**Hand-over after the customer visit: toy submarine**

The customer moulds and assembles small plastic toys. They want a palm-sized radio-controlled submarine for children to play with in bathtubs and garden pools. It will be a cheap product, 100,000 a year, so every extra part will be questioned.

What it must do:
- Go ahead, astern, left and right, dive and surface. It must also turn on the spot, and make at least 0.1 m/s ahead.
- Work in fresh water, sealed to IP68 at 0.5 m depth.
- Come up by itself if the battery runs flat or the radio drops out. Left alone, it floats level within 2 degrees.
- Run for 6 minutes of mixed play on one charge. Charging takes 15 minutes at most and ends by itself, because nobody will be watching.
- Stay off in its box and while it charges.
- Let a child correct a boat that pulls to one side, without tools.
- Guard the tips of anything that spins at the stern against fingers and pool walls.

Limits:
- In the water, no more than 140 mm long, 40 mm wide and 55 mm high.
- No more than 80 g.

What is fixed already:
- The charging lead gives 5 to 6 V DC. Its barrel plug is 2.5 mm outside, for a 0.7 mm pin, and the barrel is 9 mm long.
- The handset is theirs and works at 27 MHz. It must command the boat from 3 m away.

Their shop:
- Their moulds can carry two side slides at most.
- Final assembly is by hand, by people with a few days' training. That line does not solder; electronics, motors and ready-made leads are bought in.

The designer's answer:

### Two grams decide the boat

A submerged boat weighs what it displaces, so the 80 g limit also limits the hull's volume. I settle on 71.5 g in a boat that displaces about 73.3 g. The spare 1.8 g pulls up with 18 mN. That brings the boat home when the power or the radio fails, and it is the force that diving must beat.

Pressure is mild. Half a metre of water gives 5 kPa, and I test at 10 kPa. In a shell of 16.7 mm radius and 1.3 mm wall that is 0.01 × 16.7 / 1.3 = 0.13 MPa. Sealing and moulding set the walls, not strength.

### Diving without a tank

A piston tank would have to take in 3.6 ml to go from 1.8 g light to 1.8 g heavy. A 20 mm bore with 11.5 mm of stroke does that and could fit. But a flat battery with the tank full leaves the boat on the bottom, and the tank needs a geared motor and end switches.

Diving planes need speed. At 0.1 m/s the dynamic pressure is 5 Pa, so 18 mN takes 3,600 mm² at a lift coefficient of 1. That is about the boat's whole plan area, and it does nothing at rest.

I use a propeller in a vertical duct. The duct's bore is 15 mm at its ends, and the propeller is 13.5 mm across with a pitch of 5 mm. I estimate 0.05 N of thrust after losses in the grids, so it works a little over a third of the time to hold depth. When it stops, the boat rises.

The duct stands at station 55.6, measured aft from the nose tip. The centre of buoyancy is near 52.7, so the thrust tips the boat slightly stern-down.

### Steering at a standstill

One stern propeller with a powered rudder can't turn the boat on the spot, and the rudder needs an actuator and a seal of its own. Two propellers 17.6 mm apart drive and steer, and one ahead with one astern turns the boat on the spot. They are of opposite hand, so their torques cancel when both run ahead. On the spot they add up, and can heel the boat by 0.3 / (0.70 × 2.6) = 0.16 rad, or 9 degrees.

A small rudder remains for trim. It is set by hand over 35 degrees each way and held by the friction of a split pin.

The stern propellers are 11.5 mm across with a pitch of 10 mm. Guard rings of 13 mm bore leave 0.75 mm round the tips.

### What the motors have to give

| Drive | Bought motor | In water | Stalled, less seal drag |
|---|---|---|---|
| Stern, two | 7 × 16 mm, 10 ohm | 0.15 mNm, 9,700 rpm, 0.125 A | 0.63 mNm |
| Dive | 6 × 12 mm, 6 ohm | 0.24 mNm, 13,000 rpm, 0.3 A | 0.51 mNm |

These figures are estimates to be tested. All three drives are direct, because a gearbox adds parts and noise. A slow 10 ohm winding suits the stern, since water loads a propeller heavily. Its copper loses 0.125² × 10 = 0.16 W, against 0.2² × 10 = 0.4 W at its rated current. How warm it gets in the closed tail over a full run is to be tested.

Each stern motor drives a 0.8 mm stainless shaft through an acetal coupling. The motor's own bushes carry one end and an acetal bush the other. The dive propeller sits straight on its motor's shaft.

### Three shafts through the hull

Magnetic couplings would need six magnets and separate wet bearings. I use a soft O-ring, 0.74 × 1.02 mm, on each shaft, with a grease chamber on the water's side. In a 2.4 mm pocket the gap is 0.8 mm, so the squeeze is (1.02 − 0.8) / 1.02 = 22%. I estimate 0.09 mNm of drag and 0.35 mNm to break loose, which both motors exceed.

The stern pockets are in the tail moulding itself, so no cement joint can leak past them.

### One opening for charging and switching

The charging socket needs a hole anyway, and a separate switch would need a second one. A socket with a break contact does both jobs: a plastic key or the charging plug lifts the contact and cuts the boat off.

In the water a tethered EPDM plug seals a 3.2 mm mouth in the nose, ahead of the socket. The mouth belongs to the nose moulding, so again no cement lies in the water's way. Two small lenses with blue lamps are glued into the nose from behind.

### Six minutes from a twelve-minute charge

The pack is three nickel-metal hydride cells, 3.6 V and 120 mAh. Charging at 0.26 A for 12 minutes puts in 52 mAh, of which I count on 50. With both stern motors running and the dive motor on half the time, the boat draws about 0.42 A and runs for 7 minutes.

Charging stops on a timer or on the pack's thermistor at 42 °C, whichever comes first. The two work independently.

### Shells that open straight

At 100,000 a year the structural pieces are injection-moulded ABS, which takes solvent cement. A gasketed hull would let the owner change the battery, but it needs a row of screws along nearly 50 mm of seam on each side. I cement the hull, so the pack stays in; the customer has yet to agree to that.

The middle body splits at its centre line, with a tongue 1.5 mm high inside the seam. Nose and tail slide over spigots 7.5 and 5 mm long and cover the ends of the seam. The tail is the hardest moulding: twin cones, glands, rings and rudder post in one piece. It needs both of the permitted slides.

Deck and keel are outside the dry hull. One 2 × 30 mm screw clamps keel, pillar and deck post end to end, so the cement doesn't carry its pull.

### Weight low, then trimmed

Three steel plates, 2 mm thick and 18.6 g together, lie round the duct. A tongue reaches between the stern motors to bring the weight aft. The centre of mass then lies about 2.6 mm under the centre of buoyancy.

Afloat, the sail and the top of the deck are dry. That takes away about 1 g of lift 9.8 mm ahead of the centre of buoyancy and 0.8 g about 4 mm ahead of it, together 1 × 9.8 + 0.8 × 4 = 13 g mm. Plates that balance the boat under water would leave it up to 13 / (71.5 × 2.6) = 0.07 rad, or 4 degrees, bow-down at the surface. So I shape them with their centre 0.68 mm further aft, which gives back 18.6 × 0.68 = 12.6 g mm. The price is a boat that lies about 4 degrees stern-down under water.

Scatter in pack, steel and mouldings could use up the spare buoyancy, so trim is set on each boat at two places:
- Up to six shims in the keel, worth 0.41 g each in water.
- Up to six M3 washers under the tail. One weighs 0.105 g in water at 49 mm, so it tilts the boat by 0.105 × 49 / (71.5 × 2.6) = 0.028 rad, or 1.6 degrees.

With whole washers the submerged boat should stay within 1 degree of the angle it is trimmed for.

### Leads and order of assembly

Four keyed plugs with 2, 3, 4 and 5 poles can't be swapped. The dive motor's wires pass through a 1.7 mm way in a duct strut before their plug housing goes on. The aerial comes soldered to the board and runs round inside the hull.

1. Screw in the ballast, then fit the finished dive unit and the pack.
2. Plug dive unit, pack and finished stern into the board above the open hull and run all drives, with a bridging plug in place of the nose's lead, which carries the battery's minus.
3. Cement on the upper hull and the tail, then plug in and glue on the nose.
4. Test for leaks while every seam can still be reached.
5. Fit the deck. Hang the boat under water from two scales and read off first the shims and then the washers that make it level afloat.
6. Fit shims, tethered plug, keel, screw, washers, rudder and key.

Rudder, key and washers stay accessible. The sealed hull is not meant to be opened.

### Check against the brief

| Target | Verdict |
|---|---|
| 140 × 40 × 55 mm | Met: about 126 × 35 × 47 mm with the plug in |
| 80 g | Met by estimate: 71.5 g |
| Six commands, turn on the spot | Provided by the drives; the decoder's program is still to be written, and the turn is to be tested |
| 0.1 m/s | To be tested; drag at that speed is only about 5 mN |
| IP68 at 0.5 m | To be tested, and only with the plug in |
| Comes up by itself | Met by estimate with a flat battery: 1.2 to 2.4 g light after trimming; when the radio drops out, the decoder's program, still to be written, stops all motors half a second after the last valid command |
| Level within 2 degrees | Not yet shown at the surface, and to be tested: the plates leave (13 − 12.6) / (71.5 × 2.6) = 0.002 rad, or 0.1 degree, whole washers add up to 1 degree, and spare lift that is 0.6 g off adds 0.6 × 4 / (71.5 × 2.6) = 0.013 rad, or 0.7 degree, together 1.8 degrees. That leaves almost nothing for the scales' error, so the last washer should be a thinner one. The washers must also make good the shims' rounding, or half a shim adds 0.2 × 16.5 / (71.5 × 2.6) = 0.018 rad, or 1 degree. Under water the boat lies about 4 degrees stern-down, and the dive thrust and air under the deck add to that |
| 6 minutes of mixed play | Met by estimate: 7 minutes, but about 5 with all motors on throughout. Six minutes need 42 mAh, so it is to be tested in hot weather that the thermistor allows at least 10 minutes of charging |
| Charge in 15 minutes, ends by itself | Met: 12 minutes |
| Charging lead | Met for length: the barrel reaches 6.1 mm into a 6.5 mm deep socket. The charging circuit is meant for 5 to 6 V, and is to be tested at both ends |
| Off in the box and on charge | Met by the break contact, in the box only with the key in |
| Correction without tools | The rudder is set by hand; its effect is to be tested |
| Guarded tips | Met round the rim, but not from behind: a small finger fits between ring and stern plane and reaches the tips, which push with 0.63 / 5.75 = 0.11 N. The stern plane needs upright bars behind the rings, to be tested with a child's finger probe |
| Radio at 3 m | To be tested |
| Two slides, no soldering on the line | Met: the tail takes two slides, one from ahead for its hollow and one from astern for its rings; motors are bought with their leads soldered on, and socket, lamps and nose plug as one soldered lead set |
| Low cost | Not costed; trimming each boat takes labour |

The weak spots follow from these choices. A forgotten plug floods the hull through a slot in the socket. This is unsolved: the socket must be closed at its back, but for a membrane that keeps water out and still lets out gas from the pack during charging. The pack can't be replaced. The customer must say where the toy will be sold, because rules on removable batteries, such as Article 11 of EU regulation 2023/1542, may forbid that. At an average thrust of 18 mN the dive propeller tips the boat by about 1.6 degrees, so under water it sits 4 + 1.6 = 5.6 degrees stern-down, and more during each burst. At that angle the hollow deck also keeps air ahead of its grid, about 23 × 23 × 0.098 / 2 × 9 = 230 mm³. This lifts with 0.23 g some 20 mm ahead of the centre of buoyancy and adds 0.23 × 20 / (71.5 × 2.6) = 0.025 rad, or 1.4 degrees, which makes about 7 degrees in all.

design.py (build123d, millimetres) builds the pieces and their assembly, and ends with product, the parts list, where each made piece names the folder of its shop programs. Its other words: bodies: what moves as one, the first standing still; joins: how the copies of a body hold; joints: a tree, each at 0 in the pose drawn; holds_by: the pair that keeps a setting, or hand, or load; stops: copies that meet at the end of a range; cables: drawn only; order: each copy with the way it comes from, and how far; show: about six seconds of the product at work; comes_out: pulls right out; bends: pressed aside as the other moves; in_place: wound, tied or threaded where it sits; yearly: how many are made in a year; spec: the ratings, loads, sizes and flows of such a product; drives: what moves each axis; balances: it walks, flies, swims or balances. Part 1 of 2:

FILE: design.py
"""Mini radio-controlled submarine: two stern propellers, a ducted dive propeller and a hand-set rudder.

The hull pieces share the boat's frame: X runs aft from the nose tip, Y to starboard, Z up from the centre line.
"""
from functools import cache
from math import cos, hypot, pi, prod, radians, sin, sqrt, tan

from build123d import *


# Allowances
GLUE = 0.05  # bond line
DRAFT, JOINT_DRAFT = 1, 0.6  # degrees, on hidden walls and on the faces of the ring joints
RIB = 1.0  # ribs and boss walls
LEAD_IN = 0.3
LINE_W, LINE_D = 0.35, 0.18  # panel lines
SEAM_W, SEAM_D = 0.2, 0.08  # the fine line that carries the hull's seam along nose and tail
CLOCK_W, CLOCK_L = 1.2, 1.4  # the notches that clock nose, tail and duct; each lug is 2 x GLUE narrower

# Hull
WALL = 1.3
NOSE_JOINT, TAIL_JOINT = 25.3, 72
JOINT_R, HULL_R, TAIL_R = 16.4, 16.7, 16.4
HULL_RINGS = (29.3, 43.2, 58.6)
HULL_LINE = [(NOSE_JOINT, JOINT_R), (HULL_RINGS[0], HULL_R), (HULL_RINGS[2], HULL_R), (TAIL_JOINT, TAIL_R)]
HULL_PORTS = [(32, 59), (40.2, 60), (49.2, 55), (55.9, 55), (65.3, 60)]  # shoulder recesses: station, degrees above the seam
PORT_L, PORT_W, PORT_D = 3, 1.8, 0.22
NOSE_SPIGOT, TAIL_SPIGOT, SPIGOT_WALL = 7.5, 5, 1.1
HULL_ENDS = (NOSE_JOINT - NOSE_SPIGOT, TAIL_JOINT + TAIL_SPIGOT)
LIP_Y, FORE_LIP_Y, AFT_LIP_Y, LIP_H = 13.7, 11.9, 12.3, 1.5  # tongue inside the seam and in the two spigots
DECK_LOCATORS, KEEL_LOCATOR = (30, 64.3), 26.2  # ribs on the hull inside deck and keel

# Nose
NOSE_RINGS = (2.7, 12.8)
NOSE_LINE = [(0, 2.5), (1, 4.5), (NOSE_RINGS[0], 6.7), (5.4, 9.3), (9, 11.8), (NOSE_RINGS[1], 13.7), (19, 15.5), (NOSE_JOINT, JOINT_R)]
NOSE_PANEL_Z, NOSE_PANEL_R = 9.2, 10.1
NOSE_HATCH = (15.2, 50)  # station, degrees above the seam
MOUTH_D, MOUTH_L, MOUTH_ROOM = 3.2, 1, 3.8  # the plug seals in the nose's own mouth; its bead springs out in the room behind
LENS_Y, LENS_D = 8.7, 3.5
LENS_DOME = (3.3, 2.3)  # half length and radius of the blister
LENS_CENTRE, LENS_SLOPE = (5.8, 8), 41
LED_Y, LED_COLLAR, LENS_STOP = 7.6, 5.1, 8.6
LED_D, LED_BODY, LED_FLANGE, LED_LEAD, LED_PITCH = 3, 4.2, (3.8, 1), 2, 2.54  # 3 mm lamp with clipped leads
LED_TIP = LENS_STOP + 0.9  # leaves a wall between the lamp's seat and the lens's shoulder
LENS_BACK = LED_TIP + LED_BODY
SOCKET_X, SOCKET_W, SOCKET_L, SOCKET_TAG = 2.9, 5, 8.5, 1.8  # DC barrel socket 2.5 x 0.7; SOCKET_X: its front face
SOCKET_BORE, SOCKET_PIN, SOCKET_DEEP = 2.8, 0.65, 6.5
SOCKET_TAGS = [(-1.7, 0), (0, 0), (1.7, 0)]  # sleeve, centre pin, break contact

# Tail: two cones that lean out to the shafts
SHAFT_Y, TAIL_END = 8.8, 112.3
TAIL_LINE = [(TAIL_JOINT, 0, TAIL_R), (81, 1.8, 13.9), (91, 4, 10.8), (101, 6.3, 6.9), (TAIL_END, SHAFT_Y, 1.9)]  # station, centre, radius
TAIL_WALL = 1.4  # measured across the boat
TAIL_ROOM = 107.2  # the cones are cored to here
TAIL_RINGS = (75, 90, 105.5)
TAIL_PORTS = [(78.5, 66), (85.5, 72)]
FIN_T = 1.2
FIN_FRONT, FIN_BACK = (98.8, 15.1), (123.3, 17.3)  # outer edge of the tailplane
FIN_CUT = 111.7  # front of the propellers' window
RING_X, RING_D, RING_BORE, RING_T = 115.5, 15, 13, 1.3  # rings and arms are 1 thick at least
RING_LINK = (2.1, 3.1)  # bars between the rings, above and below the tailplane
FIN_PIP = (106.6, 13.6, 1.8)  # station, offset, diameter
ARM_Y = SHAFT_Y + RING_BORE / 2 + 0.1
ARM_GUSSET = 2  # at the root of each arm
SKEG_X, SKEG_Z, SKEG_T, SKEG_R = (88, 111.3), -10, 1.1, 3
STERN_PLANE_X, LUG_L, LUG_T = 118.7, 1.8, 1.05

# Rudder
RUDDER_X, RUDDER_FORE, RUDDER_AFT, RUDDER_T, RUDDER_R = 108, 2.3, 9.3, 1.1, 2
RUDDER_SWING, RUDDER_SET = 35, 25
POST_D, POST_BORE, POST_GRIP, STOP_H, STOP_R = 5.6, 3.6, 7.5, 1.5, 4.4
PIN_PLAY, PIN_SLIT, PIN_BEAD, PIN_FLATS, PIN_ROOT = 0.15, 1, 0.3, 2.6, 1.8  # PIN_ROOT: where the split pin's legs begin
PIN_TIGHT, PIN_BAND = 0.2, (4, 4.6)  # the band on the legs springs each with 3 N; the rudder turns at 3 to 6 N mm

# Deck, sail and keel
DECK_Z, KEEL_Z, STRIP_W, STRIP_WALL, STRIP_DRAFT = 19.3, -19.5, 11.4, 1.1, 1.5
DECK_BOW = [(10, 13.3), (17, 16.9)]
DECK_STERN = [(80, 17.5), (87, 13.2)]
DECK_ROOM = (17, 82)  # hollow between these stations
KEEL_BOW = [(13.6, -15.4), (18.5, -17.7)]
KEEL_END, KEEL_R, KEEL_SLOTS = 66.3, 2.3, 13.2
SPINE_W, SPINE_H = 1.6, 1.1  # the bar that ties the feet of the grille's fins
BOW_W, KEEL_BOW_W, STERN_W = 1.4, 4.2, 6.5  # the strips at their tips
DECK_LINES = (13.2, 27.7, 74.4)
DECK_HATCH = (21.8, 2.1, 3, 2.6)  # station, offset, length, width
BOW_HATCH = (17.3, 3.6, 2.2)  # station, length, width
PLANE_X, PLANE_CHORD, PLANE_SWEEP, PLANE_SPAN, PLANE_Z = 21.8, 6.6, 0.8, 30.4, 16.05  # the leading edge sweeps back
PLANE_T, PLANE_EDGE = 1.2, 0.7
SAIL_X, SAIL_L, SAIL_W, SAIL_H, SAIL_WALL = 42.9, 24.8, 6.6, 8, 1.2
SAIL_DIMPLES = (-9.9, -3.1, 4.6)
SAIL_DOORS = [(-1.6, 1.7), (7.6, 1.7), (7.6, 4.4), (9.9, 1.7), (9.9, 4.4)]
SAIL_VENT = (6.2, 6.6)
SAIL_NOTCH = (11.2, 6)  # line round the trailing edge: from where, how high
SAIL_RIBS = (36.5, 47)

# Dive duct
DUCT_X, DUCT_D = 55.6, 15
DUCT_MOUTH = {1: 16, -1: 14.9}  # in the upper and the lower shell
BAR_PITCH, BAR_T = 4, 1.2
DUCT_END, DUCT_OD, DUCT_PLAY = 12.6, 17, 0.3  # DUCT_PLAY: end play under the upper shell, filled with cement from the mouth
COLLAR_H = {1: 2.4, -1: 3.3}  # upper and lower shell
STRUT_Z, STRUT_D, WIRE_WAY, VANE_H = 9.2, 3.7, 1.7, 6
DIVE_MOTOR_Z = -4.5  # front face
DUCT_MAX = DUCT_OD + 2 * (DUCT_END + STRUT_Z) * tan(radians(DRAFT))

# Drives
STERN_MOTOR_D, STERN_MOTOR_L, STERN_MOTOR_NOSE = 7, 16, 2.5
DIVE_MOTOR_D, DIVE_MOTOR_L, DIVE_MOTOR_NOSE = 6, 12, 2.2
MOTOR_SHAFT, MOTOR_LEADS = 8, 0.8
SHAFT_D, SHAFT_L, SHAFT_WAY = 0.8, 20, 1.2
SHAFT_GRIP, GRIP_L, SHAFT_GUIDE = 0.75, 2, 0.85  # square bores, held within 0.02; only the last GRIP_L is tight, and goes on with 9 N
SLEEVE_D, SLEEVE_L, MOTOR_SEAT = STERN_MOTOR_D + 2.1, 8, 2.8  # MOTOR_SEAT: the part of the bore without draft
POD_D, POD_MOUTH = DIVE_MOTOR_D + 2.1, DIVE_MOTOR_D + 0.5
STERN_MOTOR_X = 88.4  # front face
COUPLING_D, COUPLING_L, COUPLING_WALL = 2.4, 7, 0.8  # both shafts stop on the wall
TUBE_D, TUBE_BORE, TUBE_END = 4.8, 2.9, 102.6
CARRIER_STOP_Y = 13.55  # ribs in the tail under the carrier's web
# Rotary glands: a soft O-ring AS568-001 (cord +-0.08) lies in grease, stretched 8% on its shaft, and fills 70% of its pocket. It is squeezed 22%,
# and 12 to 30% with the cord at its limits and the shaft 0.025 off centre. It drags 0.09 mNm and breaks out at 0.35 mNm at most,
# against 0.63 mNm of a stalled stern motor and 0.52 of the dive motor on a nearly flat pack.
SEAL_BORE, SEAL_CORD = 0.74, 1.02
SEAL_POCKET, SEAL_GROOVE, SEAL_FLOOR, SEAL_ENTRY = 2.4, 1.6, 0.9, 3  # the pocket is held within 0.02; SEAL_ENTRY: its lead-in, wider than the free ring
GREASE_D, GREASE_L, GREASE_LIP = 1.6, 1.2, 0.7  # the chamber on the water's side of the ring, and the wall that keeps it
STERN_GLAND_X = TAIL_END - GREASE_LIP - GREASE_L - SEAL_GROOVE  # the retainer's nose
RETAINER_D, RETAINER_T, RETAINER_L, RETAINER_TIGHT = 4.2, 0.8, 1.7, 0.05
RETAINER_BORE, RETAINER_BEARING, PILOT_TIGHT = 0.85, 2.5, 0.03  # its nose is pressed into the ring's pocket, so that it can't stand off centre
LID_D, LID_T = 4.4, GREASE_L + GREASE_LIP
GLAND_Z = DIVE_MOTOR_Z - 0.6 - SEAL_FLOOR - SEAL_GROOVE  # seat of the seal's lid
POD_END = GLAND_Z - LID_T
STERN_PROP_D, STERN_PITCH, DIVE_PROP_D, DIVE_PITCH, BLADE_T = 11.5, 10, 13.5, 5, 0.75
HUB_D, STERN_HUB, DIVE_HUB, HUB_GAP = 2.6, 5.4, 4, 0.4
STERN_SHAFT_X = STERN_MOTOR_X + MOTOR_SHAFT + COUPLING_WALL
STERN_HUB_X, DIVE_HUB_Z = TAIL_END + HUB_GAP, POD_END - HUB_GAP
STERN_BORE, DIVE_BORE = STERN_SHAFT_X + SHAFT_L - STERN_HUB_X, DIVE_HUB_Z - DIVE_MOTOR_Z + MOTOR_SHAFT

# Trim. With three shims and three washers the boat is level afloat, 4 degrees stern-down under water and 1.8 g light. Ballast strip (+-0.5 g), pack (+-0.5), mouldings (+-0.5) and
# glue (+-0.2) are made good on both sides of the centre of buoyancy: by none to six shims in the keel, 16.5 ahead of it (0.41 g each in water),
# and none to six washers under the tail, 49 behind it (0.1 g and 1.6 degrees each). That leaves it 1.2 to 2.4 g light and within 2 degrees of level afloat.
SHIM_X, SHIM_W, SHIM_T, SHIM_R, SHIM_HOLE, SHIM_COUNT, SHIM_MOST = (27.1, 47.7), 8.8, 0.4, 1, 6.5, 3, 6
WASHER_D, WASHER_BORE, WASHER_T, WASHER_COUNT, WASHER_MOST = 7, 3.2, 0.5, 3, 6  # ISO 7089, M3
TRIM_PEG_X, TRIM_SEAT = 101.5, SKEG_Z + WASHER_MOST * WASHER_T  # the washers' peg lies between the skegs, and is reached from below
SHIM_Z = KEEL_Z + STRIP_WALL
HULL_FLAT = SHIM_Z + SHIM_MOST * SHIM_T + 0.05  # the hull's bottom over the shims

# Bottom screw and its pillar. The screw clamps keel, pillar and deck's post end to end, so that no cement bears its pull.
PILLAR_X, PILLAR_D, PILLAR_BORE, PILLAR_DRAFT = 43.1, 4.7, 2.4, 0.6
PILLAR_TIP, PILLAR_WAIST, PILLAR_LAP = HULL_FLAT - 0.2, -5, 3.5  # PILLAR_WAIST: where the two core pins meet
SCREW_D, SCREW_L, SCREW_HEAD, SCREW_HEAD_H, SCREW_PILOT = 2, 30, 3.8, 1.7, 1.6
SCREW_Z = KEEL_Z + SCREW_HEAD_H
DECK_POST_D, POST_FOOT, KEEL_BOSS = 4, 6.2, 6.2
PILOT_END = SCREW_Z + SCREW_L + 0.6  # blind, so that the sail stays dry inside

# Battery, ballast and board
CELL_D, CELL_L, PACK_END = 10.4, 16, 0.25  # CELL_D: over the sleeve, +-0.15; PACK_END: series tabs, insulator and sleeve at each end
PACK_L, PACK_X, PACK_Z = CELL_L + 2 * PACK_END, 21.9, -5.6  # the length varies by +-0.3; PACK_Z: the two lower cells
PACK_TOP = PACK_Z + CELL_D * (sqrt(3) + 1) / 2
PACK_LEADS = [(-6.3, 8.7), (-7, 7.5), (-7.7, 6.3)]  # plus, minus and thermistor leave the sleeve here, from the lower cells' middle
CRADLES, CRADLE_PLAY = (27, 34.5), 0.3
PACK_STOP_Y, PACK_STOP_Z, PACK_PLAY = 7.8, -0.5, 0.6  # inner edge of the two front stops, top of all four; play under the saddles
STOP_T, STOP_W, STOP_RAMP = 1.4, 4, (0.9, 2)  # STOP_RAMP: the lead-in on each stop, across and down
PAD_L, PAD_W, PAD_T, PAD_R, PAD_SQUEEZE = 13, 6, 3, 1, 1
END_PAD_L, END_PAD_T, END_PAD_SQUEEZE = 15, 2, 0.7  # it pushes the pack against the front stops, squeezed 20 to 50%
BAY_END = PACK_X + PACK_L + END_PAD_T - END_PAD_SQUEEZE
BALLAST_X, BALLAST_W, BALLAST_R, BALLAST_Z, BALLAST_COUNT = 42.5, 23, 2, -8.8, 3
BALLAST_T = 2  # narrow strip to EN 10140, +-0.04
BALLAST_TONGUE = [(62.1, BALLAST_W / 2), (67.1, 6), (79.5, 6)]  # reaches between the stern motors and trims the boat level afloat
BALLAST_HOLE, BALLAST_NOTCH = 17.9, 5.5
BALLAST_SCREWS, BALLAST_SCREW_L, BALLAST_SCREW_HOLE, BALLAST_BOSS = [(45.4, -7), (45.4, 7), (69, 0)], 10, 2.4, 4
BALLAST_TOP = BALLAST_Z + BALLAST_COUNT * BALLAST_T
BOARD_X, BOARD_D, BOARD_FLATS, BOARD_T = 20.2, 25.8, 24.6, 0.8  # BOARD_X: the aft face
BOARD_RIM, BOARD_PLAY = 1, 0.1  # the rim that stands in the shells' slots

# Leads. Each ends in a keyed plug, JST ACH, 2 A; no two have the same number of poles.
WIRE_D, WIRE_BEND = 0.6, 1.8  # AWG 28
AERIAL_HOLE, AERIAL_PAD = 0.7, (11.5, -0.4)  # places on the board: x to port, y up
STERN_FOLD, NOSE_FOLD = 66.5, -11.3  # where the stern's lead and the nose's lead keep their slack: a station, a height
PLUG_PITCH, PLUG_TIGHT, HEADER_SIDES, HEADER_L, HEADER_H, HEADER_WALL = 1.2, 0.05, 3, 4.3, 1.4, 0.6
HEADERS = {  # poles, middle on the board, the way that the wires leave, face of the board: aft (1) or front (-1)
    "Dive": (2, (2.8, 8.7), (1, 0), 1), "Battery": (3, (7.4, 2.7), (1, 0), 1),
    "Stern": (4, (-6.9, 3.2), (-1, 0), 1), "Nose": (5, (0, 7), (0, 1), -1)}

# Key and plug
KEY_W, KEY_OUT, KEY_T, KEY_R, KEY_FLANGE, KEY_RIB = 10.4, 5.6, 2, 3.5, 5, 2.9
KEY_PIN, KEY_L, KEY_HOLE = 2.5, 8.2, 0.9  # mates with the DC barrel socket 2.5 x 0.7
TETHER_W, TETHER_T, TETHER_END = 2.2, 0.8, 22.6
ANCHOR_X, ANCHOR_W, ANCHOR_Z = (21.9, 24.7), 7, (-17.65, -16.4)  # the tether's T-head, behind the shoulders of the keel's channel
TETHER_LINE = [(8.5, -13.7), (4.5, -13.1), (-1.2, -9.8)]
PLUG_AT, PLUG_TILT = (-5.8, -5.7), 42  # the head's seat; the stem leans up from aft
PLUG_HEAD, PLUG_HEAD_T, PLUG_TAB = 5, 1.1, (4, 2, 0.9)  # the finger tab: wide, high, thick
# The stem is 0.3 larger than the mouth that it seals in. The bead snaps through at 10 to 18 N, catches 0.2 behind it and lets go at about 6 N
PLUG_ROOT, PLUG_NECK, PLUG_BEAD, PLUG_TIP, PLUG_L = 3.6, 3.4, 3.6, 2.7, 3.7
PLUG_NECK_L = MOUTH_L + 0.6  # the stem shortens under the finger, and the bead must still pass the mouth
PLUG_HOLE, PLUG_HOLE_L = 1.3, 2.6  # the hollow lets bead and neck give on their way in

FAR = 60
BOTH = (1, -1)


# ---------------------------------------------------------------- plain features

def slope(length, angle=DRAFT):
    return length * tan(radians(angle))


def block(x=(-FAR, 3 * FAR), y=(-FAR, FAR), z=(-FAR, FAR)):
    """A box between limits."""
    (x0, x1), (y0, y1), (z0, z1) = sorted(x), sorted(y), sorted(z)
    return Solid.make_box(x1 - x0, y1 - y0, z1 - z0, Plane((x0, y0, z0)))


def about(middle, width):
    return middle - width / 2, middle + width / 2


def turned(outline, axis="Z", at=(0, 0, 0)):
    """A solid of revolution from corners (radius, position along the axis), closed along the axis."""
    corners = [(0, outline[0][1]), *outline, (0, outline[-1][1])]
    with BuildPart() as solid:
        with BuildSketch(Plane.XZ if axis == "Z" else Plane.XY):
            with BuildLine():
                Polyline([p if axis == "Z" else p[::-1] for p in corners], close=True)
            make_face()
        revolve(axis=Axis.Z if axis == "Z" else Axis.X)
    return solid.part.moved(Pos(*at))


def peg(d, start, end, axis="Z", at=(0, 0, 0), draft=DRAFT):
    """A round of diameter d at start that widens toward end."""
    return turned([(d / 2, start), (d / 2 + slope(abs(end - start), draft), end)], axis, at)


def rib(x, length, width, tip, root, y=0, draft=DRAFT):
    """A drafted rib standing along Z, length by width at its tip."""
    grow = 2 * slope(abs(root - tip), draft)
    with BuildPart() as solid:
        for z, more in ((tip, 0), (root, grow)):
            with BuildSketch(Plane.XY.offset(z)):
                with Locations((x, y)):
                    Rectangle(length + more, width + more)
        loft(ruled=True)
    return solid.part


def drafted_span(fore, aft, side):
    """All that lies between two stations, narrowing from the seam up (1) or down (-1)."""
    less = slope(FAR, JOINT_DRAFT)
    with BuildPart() as solid:
        with BuildSketch(Plane.XZ):
            Polygon((fore, 0), (aft, 0), (aft - less, side * FAR), (fore + less, side * FAR), align=None)
        extrude(amount=FAR, both=True)
    return solid.part


def prism(sketch, amount, both=False):
    """A sketch extruded on its own, as a cutter."""
    with BuildPart() as solid:
        extrude(sketch, amount, both=both)
    return solid.part


# ---------------------------------------------------------------- the skin

@cache
def nose_curve(inset=0):
    """The nose's meridian, moved inward by inset."""
    curve = Edge.make_spline([Vector(*p) for p in NOSE_LINE])
    if not inset:
        return curve
    points = [curve @ (k / 10) + (curve % (k / 10)).cross(Vector(0, 0, 1)) * inset for k in range(10)]
    return Edge.make_spline([*points, Vector(NOSE_JOINT, JOINT_R - inset)])


@cache
def hull_radius(x, inset=0):
    for (x0, r0), (x1, r1) in zip(HULL_LINE, HULL_LINE[1:]):
        if x0 <= x <= x1:
            return r0 + (r1 - r0) * (x - x0) / (x1 - x0) - inset
    return nose_curve(inset).intersect(Plane.YZ.offset(x)).vertex().Y


def nose_body(inset=0):
    first, last = nose_curve(inset) @ 0, nose_curve(inset) @ 1
    with BuildPart() as body:
        with BuildSketch():
            with BuildLine():
                add(nose_curve(inset))
                Polyline(last, (last.X, 0), (first.X, 0), first)
            make_face()
        revolve(axis=Axis.X)
    return body.part


def hull_body(inset=0):
    """The middle body, between the two ring joints."""
    return turned([(r - inset, x) for x, r in HULL_LINE], "X")


def tail_section(x):
    """Centre and radius of one tail cone, on the smooth curve through TAIL_LINE."""
    weights = [prod((x - other[0]) / (row[0] - other[0]) for other in TAIL_LINE if other is not row) for row in TAIL_LINE]
    return [sum(w * row[k] for w, row in zip(weights, TAIL_LINE)) for k in (1, 2)]


def twin_cones(stations, inset, ruled=False):
    with BuildPart() as body:
        for x in stations:
            centre, radius = tail_section(max(x, TAIL_JOINT))
            with BuildSketch(Plane.YZ.offset(x)):
                with Locations((centre, 0)):
                    Circle(radius - inset)
        loft(ruled=ruled)
        split(bisect_by=Plane.XZ, keep=Keep.BOTTOM)
        mirror(about=Plane.XZ)
    return body.part


def tail_body(inset=0, end=TAIL_END):
    return twin_cones([TAIL_JOINT + (end - TAIL_JOINT) * k / 6 for k in range(7)], inset)


def ring_line(x):
    """The cutter of a panel line round the boat."""
    r = hull_radius(x) - LINE_D
    if x < NOSE_JOINT:  # a step that draws forward
        return peg(FAR, x - 2 * LINE_W, x, "X", draft=0) - peg(2 * (r - LINE_D / 2), 0, x, "X", draft=0)
    vee = turned([(r + 2 * LINE_D, x - LINE_W), (r, x), (r + 2 * LINE_D, x + LINE_W)], "X")
    return peg(2 * (r + 2 * LINE_D), x - LINE_W, x + LINE_W, "X", draft=0) - vee


def shoulder_port(x, radius, angle, side, centre=0, lean=0):
    """The cutter of a shoulder recess: upright at its top edge, running out at the bottom."""
    turn = radians(angle)
    y, z = PORT_W / 2 * sin(turn), PORT_W / 2 * cos(turn)
    with BuildPart() as cutter:
        with BuildSketch(Plane.YZ):
            Polygon((-y, z - 1.5 * PORT_D), (y, -z - PORT_D / 2), (y, z + 1), (-y, z + 1), align=None)
        extrude(amount=PORT_L / 2, both=True)
    placed = cutter.part.moved(Location((x, centre + radius * cos(turn), radius * sin(turn)), (0, lean, 0)))
    return placed if side > 0 else placed.mirror(Plane.XZ)


def nose_seat(x):
    """Radius of the cone inside the nose that takes the hull's front spigot."""
    front = NOSE_JOINT - NOSE_SPIGOT
    r0, r1 = hull_radius(front, WALL) + 0.1, JOINT_R - WALL + 0.15
    return r0 + (r1 - r0) * (x - front) / NOSE_SPIGOT


def fore_spigot(inset=0, end=NOSE_JOINT):
    return turned([(nose_seat(x) - GLUE - inset, x) for x in (NOSE_JOINT - NOSE_SPIGOT, end)], "X")


def aft_spigot(inset=0, start=TAIL_JOINT):
    """It has the form of the tail's inside, and is round ahead of the joint."""
    stations = sorted({start, TAIL_JOINT, TAIL_JOINT + TAIL_SPIGOT / 2, TAIL_JOINT + TAIL_SPIGOT})
    return twin_cones(stations, TAIL_WALL + GLUE + inset, ruled=True)


def pack_outline(more=0):
    """The section of the three cells in their sleeve, about the middle of the lower two."""
    with BuildSketch(Plane.YZ) as outline:
        Polygon((-CELL_D / 2, 0), (CELL_D / 2, 0), (0, CELL_D * sqrt(3) / 2), align=None)
        offset(amount=CELL_D / 2 + more)
    return outline.sketch


def pillar_radius(z):
    return PILLAR_D / 2 + slope(z - PILLAR_TIP, PILLAR_DRAFT)


def grille_slots():
    """Fore and aft edge of each of the four slots over the duct."""
    return [about(DUCT_X + (k + 0.5) * BAR_PITCH, BAR_PITCH - BAR_T) for k in (-2, -1, 0, 1)]


# ---------------------------------------------------------------- hull shells

def hull_shell(side):
    """What the upper (1) and lower (-1) shells share: wall, spigots, duct mouth, locating ribs and the board's slot."""
    inside, duct = hull_body(WALL / 2), (DUCT_X, 0, 0)
    seat = (DUCT_MAX if side > 0 else DUCT_OD + 2 * slope(COLLAR_H[side])) + 2 * GLUE
    front, back, flat = BOARD_X - BOARD_T - BOARD_PLAY, BOARD_X + BOARD_PLAY, BOARD_FLATS / 2
    with BuildSketch(Plane.XZ) as slot:
        edge = [(0, flat + 0.15), (0, flat - BOARD_RIM + LEAD_IN), (LEAD_IN, flat - BOARD_RIM)]
        Polygon(*[(front - dx, side * z) for dx, z in edge], *[(back + dx, side * z) for dx, z in edge[::-1]], align=None)
    with BuildPart() as shell:
        add(hull_body() & drafted_span(NOSE_JOINT, TAIL_JOINT - 2 * GLUE, side))  # clears the gate's scar on the tail's rim
        add([fore_spigot(0, NOSE_JOINT + WALL / 2), aft_spigot(0, TAIL_JOINT - WALL / 2)])
        add(drafted_span(*HULL_ENDS, side), mode=Mode.INTERSECT)
        add(hull_body(WALL) & drafted_span(NOSE_JOINT + WALL, TAIL_JOINT - WALL, side), mode=Mode.SUBTRACT)
        add([fore_spigot(SPIGOT_WALL, NOSE_JOINT + 2 * WALL), aft_spigot(SPIGOT_WALL, TAIL_JOINT - 2 * WALL)], mode=Mode.SUBTRACT)
        add([ring_line(x) for x in HULL_RINGS], mode=Mode.SUBTRACT)
        # collar that takes the duct
        rim, floor = side * (DUCT_END - COLLAR_H[side]), DUCT_END + DUCT_PLAY if side > 0 else -DUCT_END
        add(peg(seat + 2 * RIB, rim, side * DECK_Z, at=duct) & inside)
        add(turned([(seat / 2 + LEAD_IN, rim), (seat / 2, rim + side * LEAD_IN), (seat / 2 - slope(COLLAR_H[side]), floor)], at=duct), mode=Mode.SUBTRACT)
        # the duct's mouth, with three bars across it
        bars = [block(x=about(DUCT_X + k * BAR_PITCH, BAR_T)) - hull_body(WALL + 0.2) for k in (-1, 0, 1)]
        add(peg(DUCT_MOUTH[side], side * HULL_R + side, floor, at=duct) - bars, mode=Mode.SUBTRACT)
        # ribs that locate deck or keel
        for x in DECK_LOCATORS if side > 0 else [KEEL_LOCATOR]:
            add(rib(x, RIB, STRIP_W - 2 * STRIP_WALL - 0.1, side * (DECK_Z - STRIP_WALL - 0.6), side * 14) - inside)
        # slot for the board's rim, with a floor that keys its flat
        ledges = block(x=(front - RIB, back + RIB), z=(side * (flat - BOARD_RIM), side * FAR))
        add((ledges - prism(slot.sketch, FAR, both=True)) & fore_spigot(SPIGOT_WALL / 2))
    return shell.part


def make_upper_hull():
    inside, pillar = hull_body(WALL / 2), (PILLAR_X, 0, 0)
    socket, bore, step = DECK_POST_D / 2 + 0.1, PILLAR_BORE / 2, POST_FOOT - WALL
    pad_top = PACK_TOP + PAD_T - PAD_SQUEEZE
    pack = prism(pack_outline(PACK_PLAY), PACK_L).moved(Pos(PACK_X, 0, PACK_Z))
    with BuildPart() as hull:
        add(hull_shell(1))
        add([shoulder_port(x, hull_radius(x), angle, side) for x, angle in HULL_PORTS for side in BOTH], mode=Mode.SUBTRACT)
        # the screw's pillar runs in one piece out through the lower shell, where it is cemented in the open
        add(turned([(PILLAR_D / 2 - LEAD_IN, PILLAR_TIP), (PILLAR_D / 2, PILLAR_TIP + LEAD_IN), (pillar_radius(step - 1), step - 1),
                    (socket + RIB, step + 0.6), (socket + RIB + slope(HULL_R - step), HULL_R - WALL)], at=pillar))
        add(turned([(bore + slope(PILLAR_WAIST - PILLAR_TIP, PILLAR_DRAFT), PILLAR_TIP), (bore, PILLAR_WAIST), (bore + slope(POST_FOOT - PILLAR_WAIST, PILLAR_DRAFT), POST_FOOT),
                    (socket, POST_FOOT), (socket + slope(DECK_Z - POST_FOOT), DECK_Z)], at=pillar), mode=Mode.SUBTRACT)
        # saddles that press on the battery's pad and keep the pack from tipping
        for x in CRADLES:
            saddle = rib(x, RIB, PAD_W + 0.4 + 2 * RIB, PACK_TOP - 1.6, DECK_Z) & inside
            add(saddle - rib(x, PAD_L, PAD_W + 0.4, pad_top, 0) - pack)
    return hull.part


def spine_strip():
    """The grille's spine and all that lies above it."""
    return rib(DUCT_X, FAR, SPINE_W, KEEL_Z - 2, 0)


def keel_grille():
    """The aft end of the keel: three fins under the hull's bars, a spine along their feet and a block that is cored from below."""
    first, last = grille_slots()[0][1], DUCT_X + KEEL_SLOTS / 2
    with BuildPart() as grille:
        add((strip_body(-1) & block(x=(first - RIB, TAIL_JOINT))) - hull_body(WALL + 0.2))
        for k, (fore, aft) in enumerate(grille_slots()):
            plan, top = ((fore + min(aft, last)) / 2, min(aft, last) - fore, FAR), -DUCT_END - RIB
            slot, over_spine = rib(*plan, top, KEEL_Z - 1, draft=JOINT_DRAFT), rib(*plan, KEEL_Z + SPINE_H, top, draft=JOINT_DRAFT)
            add([slot - spine_strip(), over_spine & spine_strip()] if k else slot, mode=Mode.SUBTRACT)
        add(rib((last + KEEL_END) / 2, KEEL_END - last - 2 * STRIP_WALL, STRIP_W - 2 * STRIP_WALL - 0.2, 0.1 - HULL_R, KEEL_Z), mode=Mode.SUBTRACT)
    return grille.part


def pack_stop(x, way, y):
    """A stop whose face stands at x, level with the bottom of the cells, with a ramp above it; it lies ahead (-1) or aft (1) of that face."""
    (across, down), face = STOP_RAMP, x + way * slope(PACK_STOP_Z - PACK_Z + CELL_D / 2, JOINT_DRAFT)
    with BuildPart() as stop:
        add(rib(face + way * STOP_T / 2, STOP_T, STOP_W, PACK_STOP_Z, KEEL_Z, y, JOINT_DRAFT))
        with BuildSketch(Plane.XZ):
            Polygon((face - way * across, PACK_STOP_Z - 2 * down), (face + way * across, PACK_STOP_Z), (face - way * across, PACK_STOP_Z), align=None)
        extrude(amount=FAR, both=True, mode=Mode.SUBTRACT)
    return stop.part


def make_lower_hull():
    inside, pillar, between = hull_body(WALL / 2), (PILLAR_X, 0, 0), rib(DUCT_X, 2 * FAR, 2 * LIP_Y, KEEL_Z, FAR)
    bay, collar = (SHIM_X[0] - 0.1, DUCT_X - KEEL_SLOTS / 2), HULL_FLAT + PILLAR_LAP
    with BuildSketch(Plane.YZ.offset(PACK_X)) as bed:
        with Locations((0, PACK_Z + CRADLE_PLAY / 2)):
            SlotCenterToCenter(CELL_D, CELL_D + CRADLE_PLAY)
    with BuildPart() as hull:
        add(hull_shell(-1))
        add(keel_grille())
        # tongue inside the seam, from the board to the end of the aft spigot
        span = (NOSE_JOINT + WALL, TAIL_JOINT - WALL)
        add((inside & block(x=span, z=(-FAR, 0))) - between)
        add((hull_body(WALL + GLUE) & block(x=(span[0] + 0.1, span[1] - 0.1), z=(0, LIP_H))) - between)
        for spigot, lip, end, run in ((fore_spigot, FORE_LIP_Y, NOSE_JOINT + 2 * WALL, (BOARD_X + 0.5, span[0] + RIB)),
                                      (aft_spigot, AFT_LIP_Y, TAIL_JOINT - 2 * WALL, (span[1] - RIB, HULL_ENDS[1] - 0.5))):
            between = rib(DUCT_X, 2 * FAR, 2 * lip, KEEL_Z, FAR)
            add([(wall & block(x=run, z=(-FAR, 0))) - between for wall in (spigot(SPIGOT_WALL / 2, end), inside & block(x=span))])
            add((spigot(SPIGOT_WALL + GLUE, end) & block(x=run, z=(0, LIP_H))) - between)
        # notches for the lugs of nose and tail, and the lug that clocks the duct
        add([block(x=x, y=about(0, CLOCK_W), z=(-FAR, 0)) for x in ((0, BOARD_X - BOARD_T), about(HULL_ENDS[1], 2 * CLOCK_L))], mode=Mode.SUBTRACT)
        add(block(x=(DUCT_X + DUCT_D / 2 + 0.1, DUCT_X + DUCT_OD / 2 + RIB / 2), y=about(0, CLOCK_W - 2 * GLUE), z=(-DUCT_END - 0.5, CLOCK_L - DUCT_END - 0.3)))
        # flat bottom over the trim shims
        add(block(x=(span[0] - 0.5, DUCT_X - DUCT_OD / 2), z=(-FAR, HULL_FLAT + WALL)) & inside)
        add(block(x=bay, y=about(0, SHIM_W + 0.2), z=(-FAR, HULL_FLAT)), mode=Mode.SUBTRACT)
        # collar round the pillar
        r0, r1 = pillar_radius(HULL_FLAT) + GLUE, pillar_radius(collar) + GLUE
        add(peg(2 * (r1 + RIB), collar, HULL_FLAT + WALL / 2, at=pillar))
        add(turned([(r0 + LEAD_IN, HULL_FLAT), (r0, HULL_FLAT + LEAD_IN), (r1, collar - 0.5), (r1 + 0.5, collar)], at=pillar), mode=Mode.SUBTRACT)
        # the battery's cradles and its stops at both ends
        for x in CRADLES:
            add((rib(x, RIB, FAR, PACK_Z - 1.5, KEEL_Z) & inside) - prism(bed.sketch, PACK_L))
        for side in BOTH:
            add(pack_stop(PACK_X, -1, side * (PACK_STOP_Y + STOP_W / 2)) & fore_spigot(SPIGOT_WALL / 2))
            add(pack_stop(BAY_END, 1, side * CELL_D / 2) & inside)
        # bosses for the ballast's screws
        r, floor = SCREW_PILOT / 2, BALLAST_TOP - BALLAST_SCREW_L - 0.6
        for x, y in BALLAST_SCREWS:
            add(peg(BALLAST_BOSS, BALLAST_Z, KEEL_Z, at=(x, y, 0)) & inside)
            add(turned([(r - 0.05, floor), (r, BALLAST_Z - 0.4), (r + LEAD_IN, BALLAST_Z)], at=(x, y, 0)), mode=Mode.SUBTRACT)
    return hull.part


# ---------------------------------------------------------------- nose

def make_nose():
    front, inside = NOSE_JOINT - NOSE_SPIGOT - 0.3, nose_body(WALL / 2)
    with BuildSketch(Plane.YZ) as panel:  # the line round the top panel, seen from ahead
        for shift, mode in ((0, Mode.ADD), (0.3, Mode.SUBTRACT)):
            edge = NOSE_PANEL_Z + shift
            corner = sqrt((NOSE_PANEL_R + shift) ** 2 - edge ** 2)
            with BuildLine():
                ThreePointArc((-corner, edge), (0, NOSE_PANEL_R + shift), (corner, edge))
                Polyline((corner, edge), (HULL_R, edge), (HULL_R, HULL_R), (-HULL_R, HULL_R), (-HULL_R, edge), (-corner, edge))
            make_face(mode=mode)
    with BuildPart() as nose:
        add(nose_body())
        add(nose_body(WALL) & block(x=(0, front)), mode=Mode.SUBTRACT)
        add(turned([(nose_seat(x), x) for x in (front, NOSE_JOINT)], "X"), mode=Mode.SUBTRACT)
        # panel lines, the line that carries the hull's seam forward, and the two hatches
        add([ring_line(x) for x in NOSE_RINGS], mode=Mode.SUBTRACT)
        add(prism(panel.sketch, NOSE_RINGS[1] - 0.2) - nose_body(LINE_D), mode=Mode.SUBTRACT)
        add(block(x=(1, FAR), z=about(0, SEAM_W)) - nose_body(SEAM_D), mode=Mode.SUBTRACT)
        x, angle = NOSE_HATCH
        frame, panel = [block(x=about(x, PORT_L - less), y=(0, FAR), z=about(0, PORT_W - less)) for less in (0, 2 * LINE_W)]
        add([(frame - panel).moved(Rot(turn, 0, 0)) - nose_body(0.12) for turn in (angle, 180 - angle)], mode=Mode.SUBTRACT)
        # square pocket for the socket
        pocket, along = SOCKET_W + GLUE, Rot(0, 90, 0)
        add(rib(0, pocket + 2 * RIB, pocket + 2 * RIB, LENS_STOP, 0).moved(along) & inside)
        add(rib(0, pocket, pocket, SOCKET_X, LENS_STOP + 1).moved(along), mode=Mode.SUBTRACT)
        # lug that clocks it on the hull
        lug = rib(BOARD_FLATS / 2 + 2.6, 4, CLOCK_W - 2 * GLUE, HULL_ENDS[0] + CLOCK_L - 0.3, LENS_STOP, draft=JOINT_DRAFT)
        add(lug.moved(along) & inside)
        # windows for the lenses, each with a sleeve behind it
        for side in BOTH:
            add(peg(LENS_D + 2 * RIB, LENS_STOP, 0, "X", (0, side * LENS_Y, 0)) & inside)
            add(peg(LENS_D + GLUE, 0, NOSE_RINGS[1], "X", (0, side * LENS_Y, 0), 0), mode=Mode.SUBTRACT)
            add(peg(LED_COLLAR + 2 * GLUE, LENS_STOP, NOSE_RINGS[1], "X", (0, side * LED_Y, 0), 0), mode=Mode.SUBTRACT)
        # the plug's mouth and the room for its bead, so that no cement stands between the socket and the water
        mouth, room = MOUTH_D / 2, MOUTH_ROOM / 2
        add(turned([(mouth + LEAD_IN, 0), (mouth, LEAD_IN), (mouth, MOUTH_L), (room, MOUTH_L + 0.2), (room, SOCKET_X)], "X"), mode=Mode.SUBTRACT)
    return nose.part


def make_lens():
    """The starboard lens, about the axis of its window; X is the boat's station."""
    x, y = LENS_CENTRE
    waist, lamp = x + 1, (0, LED_Y - LENS_Y, 0)
    with BuildPart() as blister:
        with BuildSketch():
            Ellipse(*LENS_DOME)
            split(bisect_by=Plane.XZ)
        revolve(axis=Axis.X)
    with BuildPart() as lens:
        add(peg(LENS_D - 2 * slope(LENS_STOP), 0, LENS_STOP, "X") & block(x=(0, waist)))
        add(blister.part.moved(Location((x, y - LENS_Y, 0), (0, 0, LENS_SLOPE))), mode=Mode.INTERSECT)
        add(peg(LENS_D - 2 * slope(LENS_STOP), 0, LENS_STOP, "X") & block(x=(waist, LENS_STOP)))
        # collar and seat for the lamp
        add(peg(LED_COLLAR - 2 * slope(LENS_BACK - LENS_STOP), LENS_BACK, LENS_STOP, "X", lamp))
        r = (LED_D + GLUE) / 2
        add(turned([(r / 2, LED_TIP - 0.1), (r, LED_TIP + 0.7), (r + slope(LED_BODY), LENS_BACK)], "X", lamp), mode=Mode.SUBTRACT)
    return lens.part


def make_key():
    """About the nose tip; its pin lifts the socket's break contact."""
    with BuildPart() as key:
        with BuildSketch(Plane.XY.offset(-KEY_T / 2)) as grip:
            Polygon((-KEY_OUT, -KEY_W / 2), (1, -KEY_W / 2), (1, KEY_W / 2), (-KEY_OUT, KEY_W / 2), align=None)
            fillet(grip.vertices().group_by(Axis.X)[0], KEY_R)
        extrude(amount=KEY_T)
        fillet(key.edges().filter_by(lambda e: e.center().X < 0.9 and abs(e.center().Z) > KEY_T / 4), 0.7)
        add(nose_body(-0.15), mode=Mode.SUBTRACT)
        add(turned([(0.6, 0.4 - KEY_OUT), (KEY_RIB / 2 - 0.25, 1.4 - KEY_OUT), (KEY_RIB / 2, -1.2), (KEY_FLANGE / 2 - 0.3, -1), (KEY_FLANGE / 2, -0.5), (KEY_FLANGE / 2, 0),
                    (KEY_PIN / 2 + 0.2, 0), (KEY_PIN / 2, 0.2), (KEY_PIN / 2, KEY_L - 0.4), (KEY_PIN / 2 - 0.25, KEY_L)], "X"))
        add(peg(KEY_HOLE, SOCKET_X + 1, KEY_L, "X", draft=0), mode=Mode.SUBTRACT)  # clears the centre pin
    return key.part


def plug_plane():
    """The seat of the plug's head; Z runs along its stem."""
    tilt = radians(PLUG_TILT)
    return Plane((PLUG_AT[0], 0, PLUG_AT[1]), x_dir=(sin(tilt), 0, -cos(tilt)), z_dir=(cos(tilt), 0, sin(tilt)))


def tether_line():
    """The middle of the tether, from the plug's head to the keel, in the plug's frame."""
    held = [(x, -hull_radius(x, -TETHER_T / 2 - 0.02)) for x in (TETHER_END, 19, 16, KEEL_BOW[0][0] - 0.3)]
    points = [plug_plane().to_local_coords(Vector(x, 0, z)) for x, z in held + TETHER_LINE]
    return Edge.make_spline([Vector(PLUG_HEAD / 2 - 0.8, 0, TETHER_T / 2 - PLUG_HEAD_T), *points[::-1]])


def make_plug():
    """About the seat of its head; Z runs along the stem."""
    line, rim, (wide, high, thick) = tether_line(), PLUG_HEAD / 2, PLUG_TAB
    sides = [[line @ (k / 20) + (line % (k / 20)).cross(Vector(0, side * TETHER_T / 2, 0)) for k in range(21)] for side in BOTH]
    with BuildPart() as plug:
        with BuildSketch(Plane.XZ):
            with BuildLine():
                for points in sides:
                    Spline([(p.X, p.Z) for p in points])
                for end in (0, -1):
                    Line([(points[end].X, points[end].Z) for points in sides])
            make_face()
        extrude(amount=TETHER_W / 2, both=True)
        add(block(x=ANCHOR_X, y=about(0, ANCHOR_W), z=ANCHOR_Z).moved(plug_plane().location.inverse()))
        # head, sealing land, bead and tip
        add(turned([(rim - 0.4, -PLUG_HEAD_T), (rim, 0.3 - PLUG_HEAD_T), (rim, 0), (PLUG_ROOT / 2, 0), (PLUG_NECK / 2, PLUG_NECK_L), (PLUG_BEAD / 2, PLUG_NECK_L + 0.2),
                    (PLUG_BEAD / 2, PLUG_NECK_L + 0.4), (PLUG_TIP / 2, SOCKET_X + 0.1), (PLUG_TIP / 2, PLUG_L)]))
        with BuildSketch(Plane.YZ):  # finger tab
            with Locations((0, -PLUG_HEAD_T)):
                Ellipse(wide / 2, high)
                Rectangle(wide, high, align=(Align.CENTER, Align.MIN), mode=Mode.SUBTRACT)
        extrude(amount=thick / 2, both=True)
        add(peg(PLUG_HOLE, PLUG_L - PLUG_HOLE_L, PLUG_L), mode=Mode.SUBTRACT)
    return plug.part


# ---------------------------------------------------------------- tail

def gland_outline(seat, way):
    """Grease chamber and shaft's way beyond the seat of a seal ring."""
    chamber = seat + way * GREASE_L
    return [(GREASE_D / 2, seat), (GREASE_D / 2, chamber), (SHAFT_WAY / 2, chamber + way * 0.15), (SHAFT_WAY / 2, chamber + way * GREASE_LIP)]


def tail_line(x):
    """The cutter of a panel line round the tail cones."""
    centre, radius = tail_section(x + LINE_W / 2)
    with BuildPart() as cutter:
        with BuildSketch(Plane.YZ.offset(x - LINE_W / 2)):
            Rectangle(FAR, FAR)
            with Locations((centre, 0), (-centre, 0)):
                Circle(radius - LINE_D, mode=Mode.SUBTRACT)
        extrude(amount=LINE_W)
    return cutter.part


def tail_seam(side):
    """The fine ridge that carries the hull's seam aft to the tailplane."""
    points = [(x, side * (sum(tail_section(x)) + SEAM_D)) for x in range(TAIL_JOINT, int(FIN_FRONT[0]) + 2, 3)]
    with BuildPart() as ridge:
        with BuildSketch():
            with BuildLine():
                Spline(points)
                Polyline(points[-1], (points[-1][0], side * SHAFT_Y), (TAIL_JOINT, side * SHAFT_Y), points[0])
            make_face()
        extrude(amount=SEAM_W / 2, both=True)
    return ridge.part


def fin_edge(x):
    return FIN_FRONT[1] + (FIN_BACK[1] - FIN_FRONT[1]) * (x - FIN_FRONT[0]) / (FIN_BACK[0] - FIN_FRONT[0])


def arm_edge(x):
    """The inner edge of an arm behind its ring."""
    return ARM_Y + slope(x - RING_X)


def rudder_notch():
    """The sector that the rudder's stop tab sweeps, about the pivot."""
    turn = radians(RUDDER_SWING)
    apex = -RUDDER_T / 2 / sin(turn)
    with BuildPart() as notch:
        with BuildSketch(Plane.XY.offset(SKEG_Z)):
            Polygon((apex, 0), *[(apex + 2 * STOP_R * cos(turn), side * 2 * STOP_R * sin(turn)) for side in (-1, 1)], align=None)
        extrude(amount=STOP_H + 0.2)
    return notch.part

def make_tail():
    """Twin tail cones with skegs, tailplane, guard rings and rudder post, in one moulding."""
    with BuildSketch(Plane.XZ) as ring_side:  # the rings are thickest at the parting
        tip = RING_T / 2 - slope(RING_D)
        Polygon(*[(RING_X + dx, dz) for dx, dz in ((tip, -RING_D), (RING_T / 2, 0), (tip, RING_D), (-tip, RING_D), (-RING_T / 2, 0), (-tip, -RING_D))], align=None)
    with BuildSketch(Plane.XZ) as skeg:
        Polygon((SKEG_X[0], SKEG_Z), (SKEG_X[1] - 0.2, SKEG_Z), (SKEG_X[1], -0.3), (SKEG_X[0], -0.3), align=None)
        fillet(skeg.vertices().group_by(Axis.Y)[0].sort_by(Axis.X)[-1], SKEG_R)
    with BuildPart() as tail:
        add(tail_body())
        add([tail_seam(side) for side in BOTH])
        add([tail_line(x) for x in TAIL_RINGS], mode=Mode.SUBTRACT)
        for x, angle in TAIL_PORTS:
            centre, radius = tail_section(x)
            add([shoulder_port(x, radius, angle, side, centre, 14) for side in BOTH], mode=Mode.SUBTRACT)
        # tailplane: fins, two arms and the bridge between the rings
        bridge = 2 * SHAFT_Y - ARM_Y
        arm = [(x, arm_edge(x)) for x in (FIN_BACK[0], RING_X - RING_T)]
        half = [(FIN_FRONT[0] - 1.5, FIN_FRONT[1] - 2.3), FIN_FRONT, FIN_BACK, *arm, (FIN_CUT, ARM_Y - ARM_GUSSET), (FIN_CUT, bridge), (RING_X + RING_T / 2 - 0.1, bridge)]
        with BuildSketch(Plane.XY.offset(-FIN_T / 2)):
            Polygon(*[(x, -y) for x, y in half], *half[::-1], align=None)
        extrude(amount=FIN_T)
        for side in BOTH:
            shaft = (0, side * SHAFT_Y, 0)
            ring = peg(RING_D, FIN_CUT, FIN_BACK[0], "X", shaft, 0) - peg(RING_BORE, FIN_CUT, FIN_BACK[0], "X", shaft, 0)
            link = block(x=(FIN_CUT, FIN_BACK[0]), y=about(0, 2 * SHAFT_Y - RING_BORE), z=[side * z for z in RING_LINK])
            add([part & prism(ring_side.sketch, FAR, both=True) for part in (ring, link)])
            x, y, d = FIN_PIP
            add(turned([(d / 2, 0), (d / 2, FIN_T / 2), (d / 3, FIN_T / 2 + 0.3), (d / 8, FIN_T / 2 + 0.45)], at=(x, side * y, 0)))
            add(rib(TAIL_END, FAR, SKEG_T, SKEG_Z - 1, 0, side * SHAFT_Y) & prism(skeg.sketch, FAR, both=True))
        # rudder post with its web, two stop ears, bore and notch
        post, r, top = (RUDDER_X, 0, 0), POST_BORE / 2, SKEG_Z + POST_GRIP
        add([peg(POST_D, SKEG_Z, 0, at=post), rib(RUDDER_X - 7, 14, RIB, TRIM_SEAT, 0)])
        for side in BOTH:
            ear = rib(STOP_R / 2, STOP_R, RIB, SKEG_Z, 0, side * (RUDDER_T + RIB) / 2)
            add(ear.moved(Location(post, (0, 0, side * RUDDER_SWING))))
        add(turned([(r + LEAD_IN, SKEG_Z), (r, SKEG_Z + LEAD_IN), (r, top), (r + 0.3, top + 0.3), (r + 0.36, 1)], at=post), mode=Mode.SUBTRACT)
        add(rudder_notch().moved(Pos(*post)), mode=Mode.SUBTRACT)
        # the trim washers lie on the web and a rib across it, round a fluted peg
        add(rib(TRIM_PEG_X, RIB, WASHER_D - RIB, TRIM_SEAT, 0))
        shank = (WASHER_BORE - 2 * GLUE) / 2
        flutes = rib(TRIM_PEG_X, RIB, WASHER_D, TRIM_SEAT, SKEG_Z, draft=-DRAFT) + rib(TRIM_PEG_X, WASHER_D, RIB, TRIM_SEAT, SKEG_Z, draft=-DRAFT)
        add(flutes & turned([(shank - LEAD_IN, SKEG_Z), (shank, SKEG_Z + LEAD_IN), (shank, TRIM_SEAT)], at=(TRIM_PEG_X, 0, 0)))
        # the dry room, less the lug that clocks it on the hull and the stops for the carrier
        lug_x, along = HULL_ENDS[1] - CLOCK_L + 0.3, Rot(0, 90, 0)
        lug = rib(tail_section(lug_x)[1] - TAIL_WALL + 1, 4, CLOCK_W - 2 * GLUE, lug_x, TAIL_RINGS[1], draft=JOINT_DRAFT)
        stops = [rib(0, RIB, 4, STERN_MOTOR_X - SLEEVE_L + WALL, FIN_FRONT[0], side * (CARRIER_STOP_Y + 2), JOINT_DRAFT) for side in BOTH]
        add(tail_body(TAIL_WALL, TAIL_ROOM) - [part.moved(along) for part in (lug, *stops)], mode=Mode.SUBTRACT)
        # the shafts' glands are in the tail itself, so that no cement stands between them and the water
        r, seat = SEAL_POCKET / 2, STERN_GLAND_X + SEAL_GROOVE
        for side in BOTH:
            add(turned([(SEAL_ENTRY / 2, TAIL_ROOM - 0.6), (SEAL_ENTRY / 2, TAIL_ROOM), (r, TAIL_ROOM + 0.6), (r, seat), *gland_outline(seat, 1)], "X", (0, side * SHAFT_Y, 0)), mode=Mode.SUBTRACT)
    return tail.part


def make_stern_plane():
    back, inner = FIN_BACK[0], ARM_Y - GLUE
    with BuildPart() as plane:
        with BuildSketch(Plane.XY.offset(-FIN_T / 2)):
            with Locations(((STERN_PLANE_X + back) / 2, 0)):
                Rectangle(back - STERN_PLANE_X, 2 * inner)
        extrude(amount=FIN_T)
        # staggered lugs grip each arm from above and from below
        for x, up in ((back - LUG_L, 1), (STERN_PLANE_X, -1)):
            for side in BOTH:
                add(block(x=(x, x + LUG_L), y=(side * (inner - 1.2), side * (fin_edge(x) - 0.1)), z=(up * FIN_T / 2, up * (FIN_T / 2 + LUG_T))))
        chamfer(plane.edges().filter_by(Axis.Y).filter_by(lambda e: abs(e.center().Z) > FIN_T), LEAD_IN)
    return plane.part


def make_rudder():
    """About its pivot; z = 0 is the lower end of the post."""
    depth, top = KEEL_Z - SKEG_Z, POST_GRIP + 0.1
    r, band = (POST_BORE - PIN_PLAY) / 2, (POST_BORE + PIN_TIGHT) / 2
    with BuildPart() as rudder:
        with BuildSketch(Plane.XZ) as blade:
            Polygon((-RUDDER_FORE, depth), (RUDDER_AFT, depth), (RUDDER_AFT, -0.2), (STOP_R, -0.2), (STOP_R, STOP_H), (0, STOP_H), (0, -1.6), (-RUDDER_FORE, -1.6), align=None)
            fillet(blade.vertices().group_by(Axis.Y)[0].sort_by(Axis.X)[-1], RUDDER_R)
        extrude(amount=RUDDER_T / 2, both=True)
        # collar, split pin, tight band and bead; the flats let the legs spring in
        low, high = [PIN_ROOT + z for z in PIN_BAND]
        add(turned([(RUDDER_T / 2 - 0.1, -1.4), (r + 0.4, -0.5), (r + 0.4, 0), (r, 0), (r, low - 0.6), (band, low), (band, high), (r, high + 0.4), (r, top),
                    (POST_BORE / 2 + PIN_BEAD, top + PIN_BEAD), (POST_BORE / 2 + PIN_BEAD, top + 0.6), (r - 0.2, top + 1.6)]))
        legs = (PIN_ROOT, FAR)
        add([block(x=about(0, PIN_SLIT), z=legs), *[block(y=(side * PIN_FLATS / 2, side * FAR), z=legs) for side in BOTH]], mode=Mode.SUBTRACT)
    return rudder.part


# ---------------------------------------------------------------- deck, sail and keel

def strip_plan(side, inset):
    """Outline of deck or keel from above, running past both ends."""
    tip = (DECK_BOW if side > 0 else KEEL_BOW)[0][0] - 0.5
    end, stern = DECK_STERN[-1][0] + 0.5, STERN_W / 2 - inset
    half, bow = STRIP_W / 2 - inset, max((BOW_W if side > 0 else KEEL_BOW_W) / 2 - inset, 0.1)
    with BuildLine() as plan:
        for y in BOTH:
            TangentArc((NOSE_JOINT, y * half), (tip, y * bow), tangent=(-1, 0))
            Line((NOSE_JOINT, y * half), (TAIL_JOINT, y * half))
            TangentArc((TAIL_JOINT, y * half), (end, y * stern), tangent=(1, 0))
        Line((tip, bow), (tip, -bow))
        Line((end, stern), (end, -stern))
    return Wire(plan.edges())


@cache
def strip_body(side, inset=0):
    """The form of the deck (1) or keel (-1) before the hull is cut from it."""
    (tip, tip_z), (bend, bend_z) = DECK_BOW if side > 0 else KEEL_BOW
    level, root, drop = DECK_Z if side > 0 else KEEL_Z, side * 8, side * inset
    with BuildPart() as body:
        with BuildSketch(Plane.XZ):
            with BuildLine():
                ThreePointArc((tip, tip_z - drop), (bend, bend_z - drop), (NOSE_JOINT, level - drop))
                if side > 0:
                    corner, last = (TAIL_JOINT, level - drop), (DECK_STERN[1][0], DECK_STERN[1][1] - drop)
                    ThreePointArc(corner, (DECK_STERN[0][0], DECK_STERN[0][1] - drop), last)
                else:
                    corner, last = (KEEL_END - KEEL_R, level - drop), (KEEL_END - inset, level + KEEL_R)
                    TangentArc(corner, last, tangent=(1, 0))
                Line((NOSE_JOINT, level - drop), corner)
                Polyline(last, (last[0] + 0.3, root), (tip - 0.3, root), (tip, tip_z - drop))
            make_face()
        extrude(amount=STRIP_W, both=True)
        sides = [strip_plan(side, inset - slope(side * (level - z), STRIP_DRAFT)).moved(Pos(0, 0, z)) for z in (level + side, root - side)]
        add(Solid.make_loft(sides, ruled=True), mode=Mode.INTERSECT)
    return body.part


def strip_line(side, x, depth=LINE_D):
    """The cutter of a panel line across deck or keel."""
    return block(x=about(x, LINE_W), z=(side * 9, side * FAR)) - strip_body(side, depth)


def sail_plan(inset=0, ends=None):
    with BuildSketch() as plan:
        Ellipse(SAIL_L / 2 - (inset if ends is None else ends), SAIL_W / 2 - inset)
    return plan.sketch


def bow_plane(side):
    """Thickest in the middle of its chord."""
    with BuildPart() as plane:
        for y, sweep in ((0, -PLANE_SWEEP / 2), (PLANE_SPAN / 2 - 0.4, PLANE_SWEEP), (PLANE_SPAN / 2, PLANE_SWEEP + 0.4)):
            fore, aft = PLANE_X - PLANE_CHORD / 2 + sweep, PLANE_X + PLANE_CHORD / 2
            upper = [(fore, PLANE_EDGE / 2), ((2 * fore + aft) / 3, PLANE_T / 2), ((fore + 2 * aft) / 3, PLANE_T / 2), (aft, PLANE_EDGE / 2)]
            with BuildSketch(Plane.XZ.offset(-side * y)):
                Polygon(*[(x, PLANE_Z - z) for x, z in upper], *[(x, PLANE_Z + z) for x, z in upper[::-1]], align=None)
        loft(ruled=True)
    return plane.part
